Subject: rotation stage for our 200 mm wafer orienter

We build CVD tools. Before deposition, each wafer must be turned until its notch faces the right way, and we need a small rotation stage to do this inside the orienter's vacuum chamber. We expect to buy 200 a year and aim for 900 euros each, complete.

The stage carries one SEMI M1 200 mm wafer. Nothing hard may touch the wafer's back, and its outer 20 mm must stay free all round for our notch sensor and lift. It turns endlessly at up to 60 rpm, in steps of 0.3° or finer. The wafer must not slip at 20 rad/s². Our motor stays outside in air: 400 steps a turn, a 16-tooth GT2 pulley and a 6 mm belt. The drive can put 0.5 N m into the stage and pull it sideways with 30 N. The motor's height adjusts.

The stage mounts from below to a NEMA 23 pattern in the chamber floor: four M5 threads on a 47.14 mm square round a 38.1 H7 port, smooth-bored, with a 1 mm lead-in at 20°. The wafer's back must lie 45 mm above the floor's underside, give or take 1 mm, and must not shift by more than 0.1 mm between vented and pumped. We have 75 mm of height below the floor. A technician holds the stage overhead with one hand, so keep it under 0.9 kg. Whatever carries the wafer may lift out through the lid; the rest must come out downwards.

The chamber runs at 1e-7 mbar with atmosphere below, is vented with dry nitrogen, and sees 15 to 80 °C including bake-out. No plasma or process gas reaches it. It handles 30 wafers an hour round the clock, about two turns each, and should run three years between rebuilds.

A small precision turning and grinding shop will make it. Their lathe has no tool for cutting a groove into a face.

The designer's answer:

**What the wafer allows**

The wafer weighs 53 g, so it presses down with only 0.52 N. Suction does nothing in vacuum, and an electrostatic grip would need wiring through a turning joint. I first check whether weight alone is enough. The wafer's inertia is ½ × 0.053 × 0.1² = 2.65e-4 kg m², so 20 rad/s² takes 0.0053 N m. With supports 68.75 mm from the axis, that needs a friction coefficient of 0.15. Bare metal is marginal and forbidden anyway. Silicone at about 0.5 gives slip only near 67 rad/s². Three pads always define one plane, so I use three stock O-rings, 3 mm bore by 2 mm cord, on a 137.5 mm circle.

They sit in a 150 mm disc, which leaves 25 mm of wafer free. Each ring is 7 mm across and snaps under a 6.4 mm throat into a dovetailed seat 1.65 mm deep. It stands 0.35 mm proud, and the sloping wall holds it down when the wafer lifts. A 3 mm hole below each pad vents the space inside the ring and lets a thin pin, held at a slant, push it out.

The disc is 6061-T6. Stainless would add about 190 g and take the stage from 0.78 kg to 0.97 kg, over the limit. Six 39 mm windows remove another 62 g of aluminium. The plate is 3.2 mm thick, but the screw heads need 4.5 mm counterbores, so the middle thickens to 7 mm.

**Getting rotation through the floor**

A lip seal is the cheap way through. Three years at 30 wafers an hour is about 1.6 million turns, or 69 km of rubbing on a 14 mm shaft, with the wear debris beside a wafer. A magnetic coupling through a closed wall needs no seal, but it behaves as a spring. Wafer and disc need 0.011 N m at 20 rad/s². A coupling with four pole pairs that slips at 0.5 N m lags about 0.3° under that, a whole step, and then swings. I choose a magnetic fluid seal: nothing rubs, and the shaft stays solid from pulley to hub.

A complete bought feedthrough would use up most of the 900 euros, so I build the seal into the housing from stock magnets and bearings. Made-to-order ring magnets lose to 26 stock buttons, 4.5 by 2 mm, for the same reason. They cling in two slots of a 430 stainless pole piece, like poles facing. Flux crosses the fluid into a magnetic 17-4PH shaft and returns. The housing and spacers are non-magnetic 304, since a magnetic housing would short the poles.

The pole piece has 18 tips, each holding a ring of fluid. With 40 mT fluid and an estimated field difference of 0.47 T, one ring holds 31.8 kA/m × 0.47 T = 15 kPa, so 18 hold about 2.7 bar. Seven would carry one atmosphere on paper, with nothing left for a shaft off centre.

**Keeping 0.07 mm open**

Fits, run-out and heat can take an estimated 0.048 mm of the gap between tips and shaft. A 0.05 mm gap would nearly touch, so I set 0.07 mm.

Bearing layout decides whether that holds. Both bearings in air below the seal would spare me a greased bearing in vacuum. With the same hub above and the same 32 mm between their centres, though, the stage grows by over 20 mm, to about 85 mm below the floor against 75 allowed, and the tips are overhung. I put one bearing on each side. The belt's 30 N acts 27.5 mm below the lower bearing's centre, which loads the lower bearing with 56 N and the upper with 26 N. The 13.86 mm shaft between them bends by less than a thousandth of a millimetre.

The lower bearing, a 6000, locates the shaft both ways. The upper, a 6900, floats, and a wave spring pushes it down with 30 N. Air pressure lifts the shaft with 0.1 MPa × 151 mm² = 15 N, while rotor and wafer weigh 4 N. That leaves 19 N holding the rotor down in vacuum, so the wafer keeps its height. Both bearings are 440C with vacuum grease.

The upper bearing is the smaller, so it passes through the 26 mm bore that holds the lower bearing and pole piece. Both bores open from below and are ground in one holding. The step between them is the stop for the stack: spacer, pole piece, spacer, lower outer ring. An M30 × 1 retainer at 8 N m clamps it with about 2 kN.

**Port, hub and belt**

An O-ring under the flange is the usual seal, but this shop can't groove a face. I put a 34.5 × 2 ring round the spigot, where it seals on the port's bore at 24% squeeze. Its groove starts 1.8 mm above the flange, clear of the port's lead-in.

The hub joins shaft and disc. Its largest diameter is 36 mm, so it drops through the port once three screws free the disc. A set screw would leave the fit's play, usually 0.008 mm or more, over a 20 mm bore, and the disc's rim would rock by 0.03 mm. I slit the hub to free a jaw that presses the shaft against the bore's solid side. The hub's bore, the disc screws' blind threads and the relief at the housing's step are vented, because trapped air would leak for days.

For 0.3° the belt ratio must be at least 3, which is 48 teeth exactly. I take a stock 60-tooth pulley: 0.9° × 16/60 = 0.24°.

**Making and assembling**

At 200 a year nothing pays for a mould or die. Housing, shaft, pole piece, hub and retainer are turned from bar, the spacers from tube and then lapped parallel. Grinding is kept for what sets the gap: housing bores, shaft, and the pole piece's outside and tips. That asks for reliefs at the shoulders. The disc is milled from plate and stays bare, since anodising holds water. Magnets, magnetic fluid, bearings, spring, circlip, pulley, screws and O-rings are bought.

Magnets go through the pole piece's bore into their slots, then its O-ring goes on. Wave spring, upper bearing, spacer and pole piece enter the housing from below. Fluid is dosed through the open bore, and the second spacer follows. The shaft comes in with its lower bearing and circlip fitted; its tip is through the upper bearing before the seal diameter meets the first tip. Retainer, flange O-ring, pulley, hub, disc and pads follow.

**Against the brief**

- **Wafer:** only silicone touches it, and 25 mm of edge is free against 20: met. Slip at 67 rad/s² against 20 rests on assumed friction: to be tested.
- **Motion:** there is no stop, and one step is 0.24°: met. Running at 60 rpm is to be tested; I estimate 0.03 N m of drag, or 0.2 W.
- **Drive loads:** the hub's clamp holds about 6 N m cold and an estimated 3 at 80 °C, against 0.5. The pulley's set screw on the shaft's flat takes the 0.5 N m as about 320 N at the edge of its 3.1 mm point, or 37 MPa in its thread, where 304 yields at about 200, and the disc's screws share 38 N. The belt's pull bends the shaft to under 10 MPa; even four times that at a groove's corner is far below the 300 MPa or more that 17-4PH bears in endless bending: met.
- **Fit:** the wafer's back is 45.35 mm above the floor's underside against 45 ± 1, and the stage reaches 64 mm below it against 75: met. The port and bolt pattern match, and all but the disc, its screws and its pads leaves downwards: met.
- **Height shift:** pumping cuts the force that seats the rotor from 34 N to 19 N but doesn't reverse it, so the lower bearing's play stays taken up. Only its elastic movement is left, a few thousandths of a millimetre against 0.1 mm: met.
- **Mass:** 0.78 kg against 0.9: met.
- **Vacuum and temperature:** to be tested. With every size at its worst limit I estimate the seal still holds 1.3 bar.
- **Three years between rebuilds:** to be tested; grease and fluid decide it.
- **900 euros:** not costed; quotes for 200 a year must settle it before release. Stock magnets, bearings and pulley serve it, as does grinding only where the gap needs it.

Three weak spots stay open. The seal depends on magnets of at least 1.03 T; a weaker samarium-cobalt grade could fall below 1 bar, so the order names grade 26 with that minimum, and each batch must be checked against it. At 80 °C the housing outgrows the clamped stack by about 0.012 mm, more than the clamp's elastic give, and the clamp lets go. While the chamber is pumped, air pressure then holds the pole piece up, and the spring holds the lower bearing down. The retainer's thread needs a lock against working loose, which isn't in the model yet. And one greased bearing lives in the vacuum, behind a shield and a small dam; the buyer has yet to say whether the chamber allows its PFPE grease.

design.py (build123d, millimetres) builds the pieces and their assembly, and ends with product, the parts list, where each made piece names the folder of its shop programs. Its other words: bodies: what moves as one, the first standing still; joins: how the copies of a body hold; joints: a tree, each at 0 in the pose drawn; flexible: thin and springy; order: each copy with the way it comes from, and how far; show: about six seconds of the product at work; stands: false if it is held, hung or bolted down; mounted: what a wall, door or bench holds; part_of: the larger machine; carries: the load of its use; yearly: how many are made in a year; spec: the ratings, loads, sizes and flows of such a product; fills: oil, gas, sand, potting or vacuum in a vessel, not drawn.

FILE: design.py
"""Wafer rotation stage: a 200 mm wafer lies on three pads of a disc, turned through a magnetic fluid vacuum seal."""
from math import cos, radians, sin, tan

from build123d import *


EDGE = 0.3  # usual edge break
FINE_EDGE = 0.2
SLIP = 0.02  # play of a locating fit, off the shaft
DRILL_POINT = 140
POSE = 6

# Disc
DISC_D, DISC_T = 150, 3.2  # smaller than the wafer, whose edge stays free for the notch sensor and the lift
BOSS_D, BOSS_T = 36, 7  # thick middle under the counterbores
WINDOWS, WINDOW_D, WINDOW_CIRCLE = 6, 39, 90.6
SPOKES, SPOKE_START = 3, 30  # pads and screws lie on three lines between the windows
SCREW_CIRCLE, SCREW_HOLE = 26, 4.5
COUNTERBORE_D, COUNTERBORE_DEPTH = 8, 4.5
PAD_CIRCLE, PAD_BORE, PAD_CORD = 137.5, 3, 2  # the pads carry a SEMI M1 200 mm wafer
SEAT_MOUTH, SEAT_VENT = 6.6, 3
SEAT_D, SEAT_DEPTH, SEAT_FLANK = 8.2, 1.65, 60  # dovetail: the pad springs out under a throat of 6.4 and is drawn to the floor

# Vented socket screws, ASME B18.3 No. 8-32 UNC x 5/16 and x 1/2
SCREW_D, SCREW_PITCH, SCREW_L, CLAMP_SCREW_L = 4.17, 25.4 / 32, 7.9, 12.7
HEAD_D, HEAD_H, HEAD_ROUND = 6.7, 4.2, 0.7
SOCKET_AF, SOCKET_DEPTH, SOCKET_MOUTH, SCREW_VENT = 3.57, 2.3, 4.3, 1.1

# Set screws, ISO 4026 M4 x 5
SET_D, SET_PITCH, SET_L, SET_AF, SET_SOCKET, SET_POINT = 4, 0.7, 5, 2, 2, 0.45

# Hub
PILOT_D, PILOT_L, HUB_VENT = 12.7, 6.8, 3
HUB_FLANGE_T, NECK_D, HUB_L = 12.5, 28, 30  # below the disc
HUB_BORE, HUB_BORE_L = 10, 20  # H7
HUB_TAP_DRILL, HUB_DRILL_L, HUB_TAP_L = 3.45, 10.5, 8.5
JAW_L, SLIT_W, HINGE_T = 11, 1, 3  # two slits free a jaw, which presses the shaft along the bore's solid side
SAW_D, SAW_AT = 50, (19, -9)  # the lengthwise slit runs out on this circle
CLAMP_X, CLAMP_SINK = 9, 8.5  # the clamp screw's distance from the axis, and its counterbore's depth

# Housing
FLANGE_W, BOLT_PITCH, BOLT_HOLE = 56.4, 47.14, 5.3  # square and hole pattern of NEMA 23, for the host's four M5 bolts
FLANGE_CORNER = 3
FLANGE_T, BODY_D, HOUSING_L, ROOT_R = 5, 36, 45, 1
PORT_D, SPIGOT_H = 38.1, 6  # the NEMA 23 spigot centres the stage in the chamber's H7 port
PORT_RING_BORE, PORT_RING_CORD = 34.5, 2  # on the spigot, squeezed 24% by the port
PORT_GROOVE_D, PORT_GROOVE_W, PORT_GROOVE_Z = 35.1, 2.7, 1.8
LIP_BORE, DAM_D, DAM_H = 11, 16, 1  # a dam under the hub keeps chips out of the bearing
RELIEF_W, RELIEF_DEPTH = 1, 0.2  # where ground bores and journals end
RELIEF_VENT = 2  # opens the relief behind the upper spacer to the chamber
LEAD_IN, LEAD_IN_L = 0.4, 1  # for the pole O-ring in the housing, and for the tips on the shaft
SPIGOT_D, SPIGOT_TOP = PORT_D - SLIP, HOUSING_L + SPIGOT_H

# Retainer, M30 x 1 6H/6g: at 8 N m its nose clamps lower outer ring, spacers and pole piece against the housing's step
RETAINER_D, RETAINER_PITCH, RETAINER_L, RETAINER_BORE = 30, 1, 7, 11
NOSE_D, NOSE_BORE, NOSE_L = 25.6, 22, 2
THREAD_L = RETAINER_L + 1  # in the housing, with room to take up the stack
THREAD_CHAMFER, THREAD_RELIEF_D, THREAD_RELIEF_W = 0.7, 30.4, 2
SPANNER_CIRCLE, SPANNER_HOLE, SPANNER_DEPTH = 23.5, 2.5, 3

# Ball bearings, wave spring, and circlip DIN 471 10 x 1
BEARING_BORE, RING_GAP = 10, 0.05
BEARING_D, BEARING_W, INNER_RING_D = 26, 8, 15.1  # 6000, in air: locates the shaft both ways
UPPER_D, UPPER_W, UPPER_INNER_RING_D = 22, 6, 13.8  # 6900, in vacuum: floats, and the spring pushes it down
UPPER_FLOAT = 0.5  # between its outer ring and the upper spacer
WAVE_D, WAVE_BORE, WAVE_T, WAVE_H, WAVES = 21.6, 17.8, 0.3, 1.2, 3  # 2.06 high when free; 30 N and 900 MPa as fitted
CLIP_T, CLIP_GROOVE_D, CLIP_GROOVE_W = 1, 9.6, 1.1
CLIP_D, CLIP_OFFSET, CLIP_GAP, CLIP_LUG_D, CLIP_HOLE, CLIP_LUG_AT = 12.5, 0.35, 2.4, 3.2, 1.5, (2.7, -5.9)

# Pole piece, magnets and spacers
POLE_BORE, FLUID_GAP = 14, 0.07  # fits, run-out and growth at 80 C take 0.048 of the gap at worst
POLE_D = BEARING_D - 0.01  # ground with the bore, so that the tips stay clear of the shaft
TIP_PITCH, TIP_LAND, NOTCH_DEPTH = 1, 0.3, 0.7
POLE_NOTCHES = (4, 7, 4)  # in each of three poles: 18 tips, each holding a ring of fluid
MAGNETS, MAGNET_D, MAGNET_T = 13, 4.5, 2  # in each slot; like poles of the two layers face each other
SLOT_D, SLOT_W = 24.2, 2.15  # the thin wall behind a slot saturates
POLE_RING_BORE, POLE_RING_CORD, POLE_GROOVE_D, POLE_GROOVE_W = 23.5, 1.5, 23.7, 2
SPACER_D, SPACER_BORE, SPACER_T = 25.9, 20, 2
POLE_WIDTHS = [n * TIP_PITCH + TIP_LAND for n in POLE_NOTCHES]
POLE_STARTS = [sum(POLE_WIDTHS[:i]) + i * SLOT_W for i in range(len(POLE_NOTCHES))]
POLE_L = POLE_STARTS[-1] + POLE_WIDTHS[-1]
POLE_GROOVE_Z = POLE_L - POLE_WIDTHS[-1] / 2
SLOT_ZS = [z - SLOT_W for z in POLE_STARTS[1:]]
NOTCH_D, NOTCH_W = POLE_BORE + 2 * NOTCH_DEPTH, TIP_PITCH - TIP_LAND
NOTCH_ZS = [z + TIP_LAND + i * TIP_PITCH for z, n in zip(POLE_STARTS, POLE_NOTCHES) for i in range(n)]
MAGNET_R = (SLOT_D - MAGNET_D) / 2
MAGNET_PLACES = [(z, 360 / MAGNETS * i) for z in SLOT_ZS for i in range(MAGNETS)]

# Timing pulley GT2 for the host's 6 mm belt
TEETH, PULLEY_D, PULLEY_BORE, PULLEY_L = 60, 37.7, 8, 16
PULLEY_RIM_D, PULLEY_RIM_T, PULLEY_FACE, PULLEY_HUB_D, PULLEY_SET_Z = 42, 1, 7, 20, 12.5
TOOTH_GAP, TOOTH_DEPTH = 1.2, 0.75

# Heights above the shaft's lower end
HOUSING_Z = 19
DISC_RISE = 45  # flange face to disc face
FLANGE_Z = HOUSING_Z + HOUSING_L
DISC_Z = FLANGE_Z + DISC_RISE
HUB_Z = DISC_Z - BOSS_T - HUB_L
LOWER_BEARING_Z = HOUSING_Z + RETAINER_L + NOSE_L
SEAL_Z = LOWER_BEARING_Z + BEARING_W
POLE_Z = SEAL_Z + SPACER_T
STEP_Z = POLE_Z + POLE_L + SPACER_T
UPPER_BEARING_Z = STEP_Z + UPPER_FLOAT
WAVE_Z = UPPER_BEARING_Z + UPPER_W
STEP_L, BORE_L = STEP_Z - HOUSING_Z, WAVE_Z + WAVE_H - HOUSING_Z
HOUSING_BORES = [(BEARING_D, THREAD_L, STEP_L), (UPPER_D, STEP_L, BORE_L)]  # H6: diameter, from, to
RELIEF_VENT_L = SPIGOT_TOP - STEP_L + RELIEF_W / 2

# Shaft
SHAFT_L = HUB_Z + HUB_BORE_L
CLIP_GROOVE_Z = LOWER_BEARING_Z - CLIP_GROOVE_W
SEAL_D = POLE_BORE - 2 * FLUID_GAP
SHAFT_STEPS = [  # diameter, from, to
    (PULLEY_BORE - SLIP, 0, PULLEY_L),
    (BEARING_BORE - 0.05, PULLEY_L, CLIP_GROOVE_Z),  # the lower bearing slips over this
    (BEARING_BORE + 0.005, CLIP_GROOVE_Z, SEAL_Z),  # k5
    (SEAL_D, SEAL_Z, UPPER_BEARING_Z),
    (BEARING_BORE - 0.008, UPPER_BEARING_Z, SHAFT_L),  # g5: slides into the upper bearing, which then guides the shaft through the tips
]
SHAFT_GROOVES = [  # diameter, from, width: the circlip's groove, then the grinding reliefs
    (CLIP_GROOVE_D, CLIP_GROOVE_Z, CLIP_GROOVE_W),
    (PULLEY_BORE - 2 * RELIEF_DEPTH, PULLEY_L - RELIEF_W, RELIEF_W),
    (BEARING_BORE - 2 * RELIEF_DEPTH, SEAL_Z - RELIEF_W, RELIEF_W),
    (BEARING_BORE - 2 * RELIEF_DEPTH, UPPER_BEARING_Z, RELIEF_W),
]
FLAT_DEPTH, FLAT_L = 0.5, 6
PULLEY_FLAT = PULLEY_BORE / 2 - FLAT_DEPTH
CENTRE_D, CENTRE_ANGLE = 2.5, 60

UP = (Align.CENTER, Align.CENTER, Align.MIN)
DOWN = (Align.CENTER, Align.CENTER, Align.MAX)


def point_length(d, angle=DRILL_POINT):
    return d / 2 / tan(radians(angle / 2))


def band(bore, d, z, length):
    """Half section of a ring that stands on z."""
    with BuildSketch() as section:
        with Locations((bore / 2, z)):
            Rectangle((d - bore) / 2, length, align=Align.MIN)
    return section.sketch


def corners(section, *places):
    """The corners of a half section at (diameter, z)."""
    return [section.vertices().sort_by_distance((d / 2, z, 0))[0] for d, z in places]


def drilled(d, depth):
    """A blind hole with the drill's point, down from z = 0."""
    with BuildPart() as hole:
        with BuildSketch(Plane.XZ):
            Polygon((0, 0), (0, -depth - point_length(d)), (d / 2, -depth), (d / 2, 0), align=None)
        revolve(axis=Axis.Z)
    return hole.part


def make_disc():
    with BuildPart() as seat:
        with Locations((0, 0, -SEAT_DEPTH)):
            Cone(SEAT_D / 2, SEAT_D / 2 - SEAT_DEPTH / tan(radians(SEAT_FLANK)), SEAT_DEPTH, align=UP)
            Cone(SEAT_MOUTH / 2 - SEAT_DEPTH, SEAT_MOUTH / 2, SEAT_DEPTH, align=UP)
    with BuildPart() as disc:
        with BuildSketch():
            Circle(DISC_D / 2)
            with PolarLocations(WINDOW_CIRCLE / 2, WINDOWS):
                Circle(WINDOW_D / 2, mode=Mode.SUBTRACT)
        extrude(amount=-DISC_T)
        chamfer(disc.edges().filter_by(GeomType.CIRCLE), FINE_EDGE)
        Cylinder(BOSS_D / 2, BOSS_T, align=DOWN)
        Hole(PILOT_D / 2)
        chamfer(disc.edges(Select.LAST).filter_by(GeomType.CIRCLE).sort_by(Axis.Z)[-1:] + disc.edges().group_by(Axis.Z)[0], FINE_EDGE)
        with PolarLocations(SCREW_CIRCLE / 2, SPOKES, SPOKE_START):
            CounterBoreHole(SCREW_HOLE / 2, COUNTERBORE_D / 2, COUNTERBORE_DEPTH)
        chamfer(disc.edges(Select.LAST).group_by(Axis.Z)[-1], EDGE)
        with PolarLocations(PAD_CIRCLE / 2, SPOKES, SPOKE_START):
            add(seat.part, mode=Mode.SUBTRACT)
            Hole(SEAT_VENT / 2)
    return disc.part


def make_hub():
    neck_l, top = HUB_L - HUB_FLANGE_T, HUB_L + PILOT_L
    with BuildPart() as hub:
        with BuildSketch(Plane.XZ) as section:
            add(band(HUB_VENT, NECK_D, 0, neck_l))
            add(band(HUB_VENT, BOSS_D, neck_l, HUB_FLANGE_T))
            add(band(HUB_VENT, PILOT_D - SLIP, HUB_L, PILOT_L))
            add(band(0, HUB_BORE, 0, HUB_BORE_L), mode=Mode.SUBTRACT)
            chamfer(corners(section, (HUB_BORE, 0), (NECK_D, 0), (BOSS_D, neck_l), (BOSS_D, HUB_L), (PILOT_D, top)), EDGE)
            fillet(corners(section, (NECK_D, neck_l)), ROOT_R)
        revolve(axis=Axis.Z)
        with Locations((0, 0, HUB_L)), PolarLocations(SCREW_CIRCLE / 2, SPOKES, SPOKE_START):
            add(drilled(HUB_TAP_DRILL, HUB_DRILL_L), mode=Mode.SUBTRACT)
            Cylinder(SCREW_D / 2, HUB_TAP_L, align=DOWN, mode=Mode.SUBTRACT)
        with Locations((-HUB_BORE / 2 - HINGE_T, 0, 0)):
            Box(NECK_D, NECK_D, JAW_L + SLIT_W, align=(Align.MAX, Align.CENTER, Align.MIN), mode=Mode.SUBTRACT)
        with Locations((0, SLIT_W / 2, JAW_L)):
            Box(BOSS_D, BOSS_D, SLIT_W, align=(Align.CENTER, Align.MAX, Align.MIN), mode=Mode.SUBTRACT)
        with BuildSketch(Plane.XZ), Locations(SAW_AT):
            Circle(SAW_D / 2)
        extrude(amount=SLIT_W / 2, both=True, mode=Mode.SUBTRACT)
        with Locations(Pos(CLAMP_X, -NECK_D / 2, JAW_L / 2) * Rot(X=90)):
            CounterBoreHole(SCREW_HOLE / 2, COUNTERBORE_D / 2, CLAMP_SINK, NECK_D / 2)
            Hole(SCREW_D / 2)
    return hub.part


def make_housing():
    body_l, groove_z = HOUSING_L - FLANGE_T, HOUSING_L + PORT_GROOVE_Z
    with BuildPart() as housing:
        with BuildSketch(Plane.XY.offset(body_l)) as flange:
            Rectangle(FLANGE_W, FLANGE_W)
            chamfer(flange.vertices(), FLANGE_CORNER)
            with GridLocations(BOLT_PITCH, BOLT_PITCH, 2, 2):
                Circle(BOLT_HOLE / 2, mode=Mode.SUBTRACT)
        extrude(amount=FLANGE_T)
        Cylinder(BODY_D / 2, body_l, align=UP)
        fillet(housing.edges(Select.LAST).sort_by(Axis.Z)[-1], ROOT_R)
        chamfer(housing.edges().sort_by(Axis.Z)[0], EDGE)
        chamfer(housing.edges().group_by(Axis.Z)[-1], FINE_EDGE)
        with BuildSketch(Plane.XZ) as spigot:
            add(band(0, SPIGOT_D, HOUSING_L, SPIGOT_H))
            add(band(0, DAM_D, SPIGOT_TOP, DAM_H))
            add(band(PORT_GROOVE_D, PORT_D, groove_z, PORT_GROOVE_W), mode=Mode.SUBTRACT)
            chamfer(corners(spigot, (SPIGOT_D, SPIGOT_TOP), (DAM_D, SPIGOT_TOP + DAM_H)), EDGE)
            chamfer(corners(spigot, (SPIGOT_D, groove_z), (SPIGOT_D, groove_z + PORT_GROOVE_W)), FINE_EDGE)
        revolve(axis=Axis.Z)
        with BuildSketch(Plane.XZ):
            add(band(0, RETAINER_D, 0, THREAD_L))
            add(band(0, THREAD_RELIEF_D, THREAD_L - THREAD_RELIEF_W, THREAD_RELIEF_W))
            for d, start, end in HOUSING_BORES:
                add(band(0, d, start, end - start))
                add(band(0, d + 2 * RELIEF_DEPTH, end - RELIEF_W, RELIEF_W))
            add(band(0, LIP_BORE, 0, SPIGOT_TOP + DAM_H))
        revolve(axis=Axis.Z, mode=Mode.SUBTRACT)
        with Locations((0, 0, THREAD_L)):
            Cone(BEARING_D / 2 + LEAD_IN, BEARING_D / 2, LEAD_IN_L, align=UP, mode=Mode.SUBTRACT)
        with Locations((0, 0, STEP_L)):
            Cone(UPPER_D / 2 + EDGE, UPPER_D / 2, EDGE, align=UP, mode=Mode.SUBTRACT)
        with Locations((BEARING_D / 2, 0, SPIGOT_TOP)):
            add(drilled(RELIEF_VENT, RELIEF_VENT_L), mode=Mode.SUBTRACT)
    return housing.part


def make_shaft():
    with BuildPart() as shaft:
        with BuildSketch(Plane.XZ) as section:
            for d, start, end in SHAFT_STEPS:
                add(band(0, d, start, end - start))
            chamfer(corners(section, (PULLEY_BORE, 0), (BEARING_BORE, PULLEY_L), (SEAL_D, SEAL_Z), (BEARING_BORE, SHAFT_L)), FINE_EDGE)
            with Locations((SEAL_D / 2, UPPER_BEARING_Z)):
                Polygon((0, 0), (-LEAD_IN, 0), (0, -LEAD_IN_L), align=None, mode=Mode.SUBTRACT)
            for d, z, width in SHAFT_GROOVES:
                add(band(d, SEAL_D, z, width), mode=Mode.SUBTRACT)
        revolve(axis=Axis.Z)
        with Locations(Plane.XY, Plane((0, 0, SHAFT_L), z_dir=(0, 0, -1))):  # centres for grinding
            Cone(CENTRE_D / 2, 0, point_length(CENTRE_D, CENTRE_ANGLE), align=UP, mode=Mode.SUBTRACT)
        with Locations((PULLEY_FLAT, 0, PULLEY_SET_Z)):
            Box(SEAL_D, SEAL_D, FLAT_L, align=(Align.MIN, Align.CENTER, Align.CENTER), mode=Mode.SUBTRACT)
    return shaft.part


def make_pole_piece():
    with BuildPart() as pole:
        with BuildSketch(Plane.XZ) as section:
            add(band(POLE_BORE, POLE_D, 0, POLE_L))
            chamfer(corners(section, (POLE_D, 0), (POLE_D, POLE_L)), FINE_EDGE)
            add(band(POLE_GROOVE_D, BEARING_D, POLE_GROOVE_Z - POLE_GROOVE_W / 2, POLE_GROOVE_W), mode=Mode.SUBTRACT)
            for z in SLOT_ZS:
                add(band(0, SLOT_D, z, SLOT_W), mode=Mode.SUBTRACT)
            for z in NOTCH_ZS:
                add(band(0, NOTCH_D, z, NOTCH_W), mode=Mode.SUBTRACT)
        revolve(axis=Axis.Z)
    return pole.part


def make_ring(bore, d, length):
    with BuildPart() as ring:
        Cylinder(d / 2, length, align=UP)
        Hole(bore / 2)
    return ring.part


def make_spacer():
    return make_ring(SPACER_BORE, SPACER_D, SPACER_T)


def make_retainer():
    with BuildPart() as retainer:
        with BuildSketch(Plane.XZ) as section:
            add(band(RETAINER_BORE, RETAINER_D, 0, RETAINER_L))
            chamfer(section.vertices().group_by(Axis.X)[-1], THREAD_CHAMFER)
            chamfer(section.vertices().group_by(Axis.X)[0], EDGE)
            add(band(NOSE_BORE, NOSE_D, RETAINER_L, NOSE_L))
        revolve(axis=Axis.Z)
        with Locations(Rot(X=180)), PolarLocations(SPANNER_CIRCLE / 2, 2):
            add(drilled(SPANNER_HOLE, SPANNER_DEPTH), mode=Mode.SUBTRACT)
    return retainer.part


def make_o_ring(bore, cord):
    with BuildPart() as ring:
        Torus((bore + cord) / 2, cord / 2)
    return ring.part


def make_magnet():
    with BuildPart() as magnet:
        Cylinder(MAGNET_D / 2, MAGNET_T, align=UP)
        chamfer(magnet.edges().filter_by(GeomType.CIRCLE), FINE_EDGE)
    return magnet.part


def make_vented_screw(length):
    with BuildPart() as screw:
        Cylinder(HEAD_D / 2, HEAD_H, align=UP)
        fillet(screw.edges().sort_by(Axis.Z)[-1], HEAD_ROUND)
        Cylinder(SCREW_D / 2, length, align=DOWN)
        chamfer(screw.edges().sort_by(Axis.Z)[0], SCREW_PITCH / 2)
        with BuildSketch(Plane.XY.offset(HEAD_H)):
            RegularPolygon(SOCKET_AF / 2, 6, major_radius=False)
        extrude(amount=-SOCKET_DEPTH, mode=Mode.SUBTRACT)
        with Locations((0, 0, HEAD_H)):
            Cone(0, SOCKET_MOUTH / 2, SOCKET_MOUTH / 2, align=DOWN, mode=Mode.SUBTRACT)
            add(drilled(SOCKET_AF - FINE_EDGE, SOCKET_DEPTH), mode=Mode.SUBTRACT)
        Hole(SCREW_VENT / 2)
    return screw.part


def make_set_screw():
    with BuildPart() as screw:
        Cylinder(SET_D / 2, SET_L, align=DOWN)
        chamfer(screw.edges().sort_by(Axis.Z)[0], SET_POINT)
        with BuildSketch():
            RegularPolygon(SET_AF / 2, 6, major_radius=False)
        extrude(amount=-SET_SOCKET, mode=Mode.SUBTRACT)
    return screw.part


def make_wave_spring():
    rise = (WAVE_H - WAVE_T) / 2
    turns = [radians(a) for a in range(0, 360, 10)]
    rims = [Edge.make_spline([(d / 2 * cos(a), d / 2 * sin(a), rise + rise * cos(WAVES * a)) for a in turns], periodic=True)
            for d in (WAVE_BORE, WAVE_D)]
    with BuildPart() as spring:
        extrude(Face.make_surface_from_curves(*rims), amount=WAVE_T, dir=(0, 0, 1))
    return spring.part


def make_circlip():
    x, y = CLIP_LUG_AT
    with BuildPart() as clip:
        with BuildSketch():
            with Locations((0, CLIP_OFFSET)):
                Circle(CLIP_D / 2)
            with Locations((-x, y), (x, y)):
                Circle(CLIP_LUG_D / 2)
                Circle(CLIP_HOLE / 2, mode=Mode.SUBTRACT)
            Circle(CLIP_GROOVE_D / 2, mode=Mode.SUBTRACT)
            Rectangle(CLIP_GAP, CLIP_D, align=(Align.CENTER, Align.MAX), mode=Mode.SUBTRACT)
        extrude(amount=CLIP_T)
    return clip.part


def make_pulley():
    with BuildPart() as pulley:
        with BuildSketch(Plane.XY.offset(PULLEY_RIM_T)):
            Circle(PULLEY_D / 2)
            with PolarLocations(PULLEY_D / 2, TEETH):
                SlotOverall(2 * TOOTH_DEPTH, TOOTH_GAP, mode=Mode.SUBTRACT)
        extrude(amount=PULLEY_FACE)
        with Locations((0, 0, 0), (0, 0, PULLEY_RIM_T + PULLEY_FACE)):
            Cylinder(PULLEY_RIM_D / 2, PULLEY_RIM_T, align=UP)
        Cylinder(PULLEY_HUB_D / 2, PULLEY_L, align=UP)
        Hole(PULLEY_BORE / 2)
        with BuildSketch(Plane.YZ, Plane.XZ), Locations((0, PULLEY_SET_Z)):
            Circle(SET_D / 2)
        extrude(amount=PULLEY_HUB_D / 2, mode=Mode.SUBTRACT)
    return pulley.part


def radial(angle, length=1):
    return [length * cos(radians(angle)), length * sin(radians(angle)), 0]


def on_spokes(circle):
    return [radial(SPOKE_START + 360 / SPOKES * i, circle / 2)[:2] for i in range(SPOKES)]


def copies(name, count):
    return [f"{name}-{i + 1}" for i in range(count)]


if __name__ == "__main__":
    rotor = Rot(Z=POSE)
    spacer, magnet, pad = make_spacer(), make_magnet(), make_o_ring(PAD_BORE, PAD_CORD)
    disc_screw, set_screw = make_vented_screw(SCREW_L), make_set_screw()
    screw_places = PolarLocations(SCREW_CIRCLE / 2, SPOKES, SPOKE_START + POSE)
    pad_places = PolarLocations(PAD_CIRCLE / 2, SPOKES, SPOKE_START + POSE)
    assembly = Compound(children=[
        Pos(Z=HOUSING_Z) * make_housing(),  # Housing-1
        Pos(Z=FLANGE_Z + PORT_GROOVE_Z + PORT_GROOVE_W / 2) * make_o_ring(PORT_RING_BORE, PORT_RING_CORD),  # Flange O-ring-1
        Pos(Z=POLE_Z) * make_pole_piece(),  # Pole piece-1
        Pos(Z=POLE_Z + POLE_GROOVE_Z) * make_o_ring(POLE_RING_BORE, POLE_RING_CORD),  # Pole O-ring-1
        *[Rot(Z=angle) * Pos(MAGNET_R, 0, POLE_Z + z) * magnet for z, angle in MAGNET_PLACES],  # Magnet
        *[Pos(Z=z) * spacer for z in (SEAL_Z, POLE_Z + POLE_L)],  # Spacer
        Pos(Z=LOWER_BEARING_Z) * make_ring(INNER_RING_D + 2 * RING_GAP, BEARING_D, BEARING_W),  # Bearing outer ring-1
        Pos(Z=LOWER_BEARING_Z) * make_ring(BEARING_BORE, INNER_RING_D, BEARING_W),  # Bearing inner ring-1
        Pos(Z=UPPER_BEARING_Z) * make_ring(UPPER_INNER_RING_D + 2 * RING_GAP, UPPER_D, UPPER_W),  # Upper bearing outer ring-1
        Pos(Z=UPPER_BEARING_Z) * make_ring(BEARING_BORE, UPPER_INNER_RING_D, UPPER_W),  # Upper bearing inner ring-1
        Pos(Z=WAVE_Z) * make_wave_spring(),  # Wave spring-1
        Pos(Z=HOUSING_Z) * make_retainer(),  # Retainer-1
        rotor * make_shaft(),  # Shaft-1
        rotor * Pos(Z=LOWER_BEARING_Z - CLIP_T) * make_circlip(),  # Circlip-1
        rotor * make_pulley(),  # Pulley-1
        rotor * Pos(PULLEY_FLAT + SET_L, 0, PULLEY_SET_Z) * Rot(Y=90) * set_screw,  # Pulley set screw-1
        rotor * Pos(0, -(PULLEY_BORE - SLIP) / 2 - SET_L, PULLEY_SET_Z) * Rot(X=90) * set_screw,  # Pulley set screw-2
        rotor * Pos(Z=HUB_Z) * make_hub(),  # Hub-1
        rotor * Pos(CLAMP_X, CLAMP_SINK - NECK_D / 2, HUB_Z + JAW_L / 2) * Rot(X=90) * make_vented_screw(CLAMP_SCREW_L),  # Hub clamp screw-1
        rotor * Pos(Z=DISC_Z) * make_disc(),  # Disc-1
        *[Pos(Z=DISC_Z - COUNTERBORE_DEPTH) * place * disc_screw for place in screw_places],  # Disc screw
        *[Pos(Z=DISC_Z - SEAT_DEPTH + PAD_CORD / 2) * place * pad for place in pad_places],  # Pad
    ])

ABOVE, BELOW = [0, 0, 1], [0, 0, -1]
BEARING, UPPER_BEARING = ({"bought": f"BEARING {size} ZZ, class P5, PFPE vacuum grease", "material": "stainless steel 440C", "finish": "stainless"}
                          for size in (6000, 6900))


def vented_screw(inches, length, grams):
    return {"bought": f"vented socket cap screw No. 8-32 x {inches}, silver plated",
            "material": "stainless steel 316", "finish": "stainless", "grams": grams,
            "threads": [{"male": True, "d": SCREW_D, "pitch": SCREW_PITCH, "from": [0, 0, 0], "to": [0, 0, -length]}]}


product = {
    "name": "Wafer rotation stage, 200 mm",
    "yearly": 200,
    "part_of": "wafer orienter chamber of a CVD tool",
    "stands": False,
    "mounted": ["Housing-1"],
    "pieces": {
        "Disc": {"folder": "disc", "material": "aluminium 6061-T6", "finish": "aluminium"},
        "Hub": {"folder": "hub", "material": "stainless steel 304", "finish": "stainless"},
        "Housing": {"folder": "housing", "material": "stainless steel 304", "finish": "stainless",
                    "threads": [{"male": False, "d": RETAINER_D, "pitch": RETAINER_PITCH,
                                 "from": [0, 0, 0], "to": [0, 0, THREAD_L - THREAD_RELIEF_W]}]},
        "Shaft": {"folder": "shaft", "material": "stainless steel 17-4PH", "finish": "stainless"},
        "Pole piece": {"folder": "pole_piece", "material": "stainless steel 430", "finish": "stainless"},
        "Spacer": {"folder": "spacer", "material": "stainless steel 304", "finish": "stainless"},
        "Retainer": {"folder": "retainer", "material": "stainless steel 303", "finish": "stainless",
                     "threads": [{"male": True, "d": RETAINER_D, "pitch": RETAINER_PITCH, "from": [0, 0, 0], "to": [0, 0, RETAINER_L]}]},
        # The three kinds of O-ring are drawn at their free size, not as squeezed
        "Pad": {"bought": f"ORING {PAD_BORE}x{PAD_CORD}", "material": "silicone", "finish": "#a8432a rubber"},
        "Flange O-ring": {"bought": f"ORING {PORT_RING_BORE}x{PORT_RING_CORD}", "material": "rubber FKM", "finish": "black rubber"},
        "Pole O-ring": {"bought": f"ORING {POLE_RING_BORE}x{POLE_RING_CORD}", "material": "rubber FKM", "finish": "black rubber"},
        "Magnet": {"bought": f"MAGNET {MAGNET_D}x{MAGNET_T}, Sm2Co17 grade 26, Br 1.03 T at least, magnetised through its thickness",
                   "material": "magnet SmCo", "finish": "stainless", "grams": 0.27},
        "Bearing outer ring": BEARING,
        "Bearing inner ring": BEARING,
        "Upper bearing outer ring": UPPER_BEARING,
        "Upper bearing inner ring": UPPER_BEARING,
        "Wave spring": {"bought": "stainless wave spring washer for a bearing of 22, 21.6 x 17.8 x 0.3, 30 N",
                        "material": "stainless spring steel 301", "finish": "stainless", "grams": 0.3, "flexible": True},
        "Circlip": {"bought": "shaft circlip DIN 471 10 x 1, groove 9.6 x 1.1",
                    "material": "stainless spring steel 301", "finish": "stainless", "grams": 0.4, "flexible": True},
        "Pulley": {"bought": "timing pulley GT2, 60 teeth, 6 mm belt, bore 8", "material": "aluminium 6061", "finish": "aluminium", "grams": 32,
                   "threads": [{"male": False, "d": SET_D, "pitch": SET_PITCH, "from": [x * PULLEY_BORE / 2, y * PULLEY_BORE / 2, PULLEY_SET_Z],
                                "to": [x * PULLEY_HUB_D / 2, y * PULLEY_HUB_D / 2, PULLEY_SET_Z]} for x, y in ((1, 0), (0, -1))]},
        "Pulley set screw": {"bought": f"ISO4026 M{SET_D}x{SET_L}", "material": "stainless steel 304", "finish": "stainless"},
        "Hub clamp screw": vented_screw("1/2", CLAMP_SCREW_L, 2.1),  # tightened to 1.5 N m
        "Disc screw": vented_screw("5/16", SCREW_L, 1.7),
    },
    "bodies": {
        "stator": ["Housing-1"],
        "rotor": ["Shaft-1", "Circlip-1", "Pulley-1", "Hub-1", "Hub clamp screw-1", "Disc-1", "Bearing inner ring-1", "Upper bearing inner ring-1",
                  *copies("Pulley set screw", 2), *copies("Disc screw", SPOKES), *copies("Pad", SPOKES)],
    },
    "joins": [
        ["Bearing inner ring-1", "Shaft-1", "press"],
        ["Hub-1", "Shaft-1", "clamp"],
        *[[magnet, "Pole piece-1", "magnet"] for magnet in copies("Magnet", len(MAGNET_PLACES))],
        *[[pad, "Disc-1", "snap"] for pad in copies("Pad", SPOKES)],
    ],
    "joints": [{"name": "spin", "type": "hinge", "on": "stator", "moves": "rotor", "at": [0, 0, SEAL_Z], "axis": ABOVE}],
    "order": [
        {"put": ["Housing-1"]},
        {"put": ["Wave spring-1"], "from": BELOW, "travel": 55},
        {"put": ["Upper bearing inner ring-1", "Upper bearing outer ring-1"], "from": BELOW, "travel": 55},
        {"put": ["Spacer-2"], "from": BELOW, "travel": 50},
        {"group": "seal", "steps": [
            {"put": ["Pole piece-1"]},
            *[{"put": [f"Magnet-{i + 1}"], "path": [radial(angle, -MAGNET_R), [0, 0, 25]]} for i, (_, angle) in enumerate(MAGNET_PLACES)],
            {"put": ["Pole O-ring-1"], "from": ABOVE, "travel": 10},
        ]},
        {"put": ["@seal"], "from": BELOW, "travel": 50},  # the fluid is then dosed onto each pole through the open bore
        {"put": ["Spacer-1"], "from": BELOW, "travel": 30},
        {"group": "spindle", "steps": [
            {"put": ["Shaft-1"]},
            {"put": ["Bearing inner ring-1", "Bearing outer ring-1"], "from": BELOW, "travel": 40},
            {"put": ["Circlip-1"], "from": BELOW, "travel": 35},
        ]},
        {"put": ["@spindle"], "from": BELOW, "travel": 85},  # its drive end held in a guide, in line with the spigot
        {"put": ["Retainer-1"], "from": BELOW, "travel": 35},
        {"put": ["Flange O-ring-1"], "from": ABOVE, "travel": 35},
        {"put": ["Pulley-1"], "from": BELOW, "travel": 25},
        {"put": ["Pulley set screw-1"], "from": radial(POSE), "travel": 20},
        {"put": ["Pulley set screw-2"], "from": radial(POSE - 90), "travel": 20},
        {"put": ["Hub-1"], "from": ABOVE, "travel": 30},
        {"put": ["Hub clamp screw-1"], "from": radial(POSE - 90), "travel": 30},
        {"put": ["Disc-1"], "from": ABOVE, "travel": 20},
        {"put": copies("Disc screw", SPOKES), "from": ABOVE, "travel": 20},
        {"put": copies("Pad", SPOKES), "from": ABOVE, "travel": 10},
    ],
    "show": [
        {"move": {"spin": 360}, "seconds": 3.5},
        {"move": {"spin": 220}, "seconds": 1.5},
        {"move": {"spin": 360}, "seconds": 1},
    ],
    "carries": [{"on": copies("Pad", SPOKES), "newtons": 0.52}],
    # The fluid (40 mT) stands as 18 rings between the tips and the shaft, not as a pool
    "fills": [{"in": "Pole piece-1", "of": "magnetic fluid (ferrofluid oil)", "litres": 0.0002}],
    "spec": {
        "size": [DISC_D, DISC_D, DISC_Z - SEAT_DEPTH + PAD_CORD], "grams": 780,
        "wafer": 200, "rpm": 60, "watts": 0.2, "mbar": 1e-7, "bar": 1, "bake_c": 80, "range_c": [15, 80], "meets": ["N2"],
        "vacuum": ["Housing-1", "Flange O-ring-1", "Pole piece-1", "Pole O-ring-1", "Spacer-2", "Wave spring-1",
                   "Upper bearing inner ring-1", "Upper bearing outer ring-1", "Shaft-1", "Hub-1", "Hub clamp screw-1",
                   "Disc-1", *copies("Disc screw", SPOKES), *copies("Pad", SPOKES)],
        "mates": [["Disc-1", "wafer chuck 200", [0, 0, DISC_Z - SEAT_DEPTH + PAD_CORD], ABOVE],  # three pads, no full face
                  ["Housing-1", f"holes {BOLT_PITCH}", [0, 0, FLANGE_Z], ABOVE],
                  ["Housing-1", f"spigot {PORT_D}", [0, 0, FLANGE_Z], ABOVE],
                  ["Pulley-1", "GT2 belt 6"]],
        "loads": [{"joint": "spin", "newton_metres": 0.5}, {"on": "Pulley-1", "newtons": 30, "way": [1, 0, 0]},
                  {"on": "Shaft-1", "newtons": 15, "way": ABOVE}],
    },
}
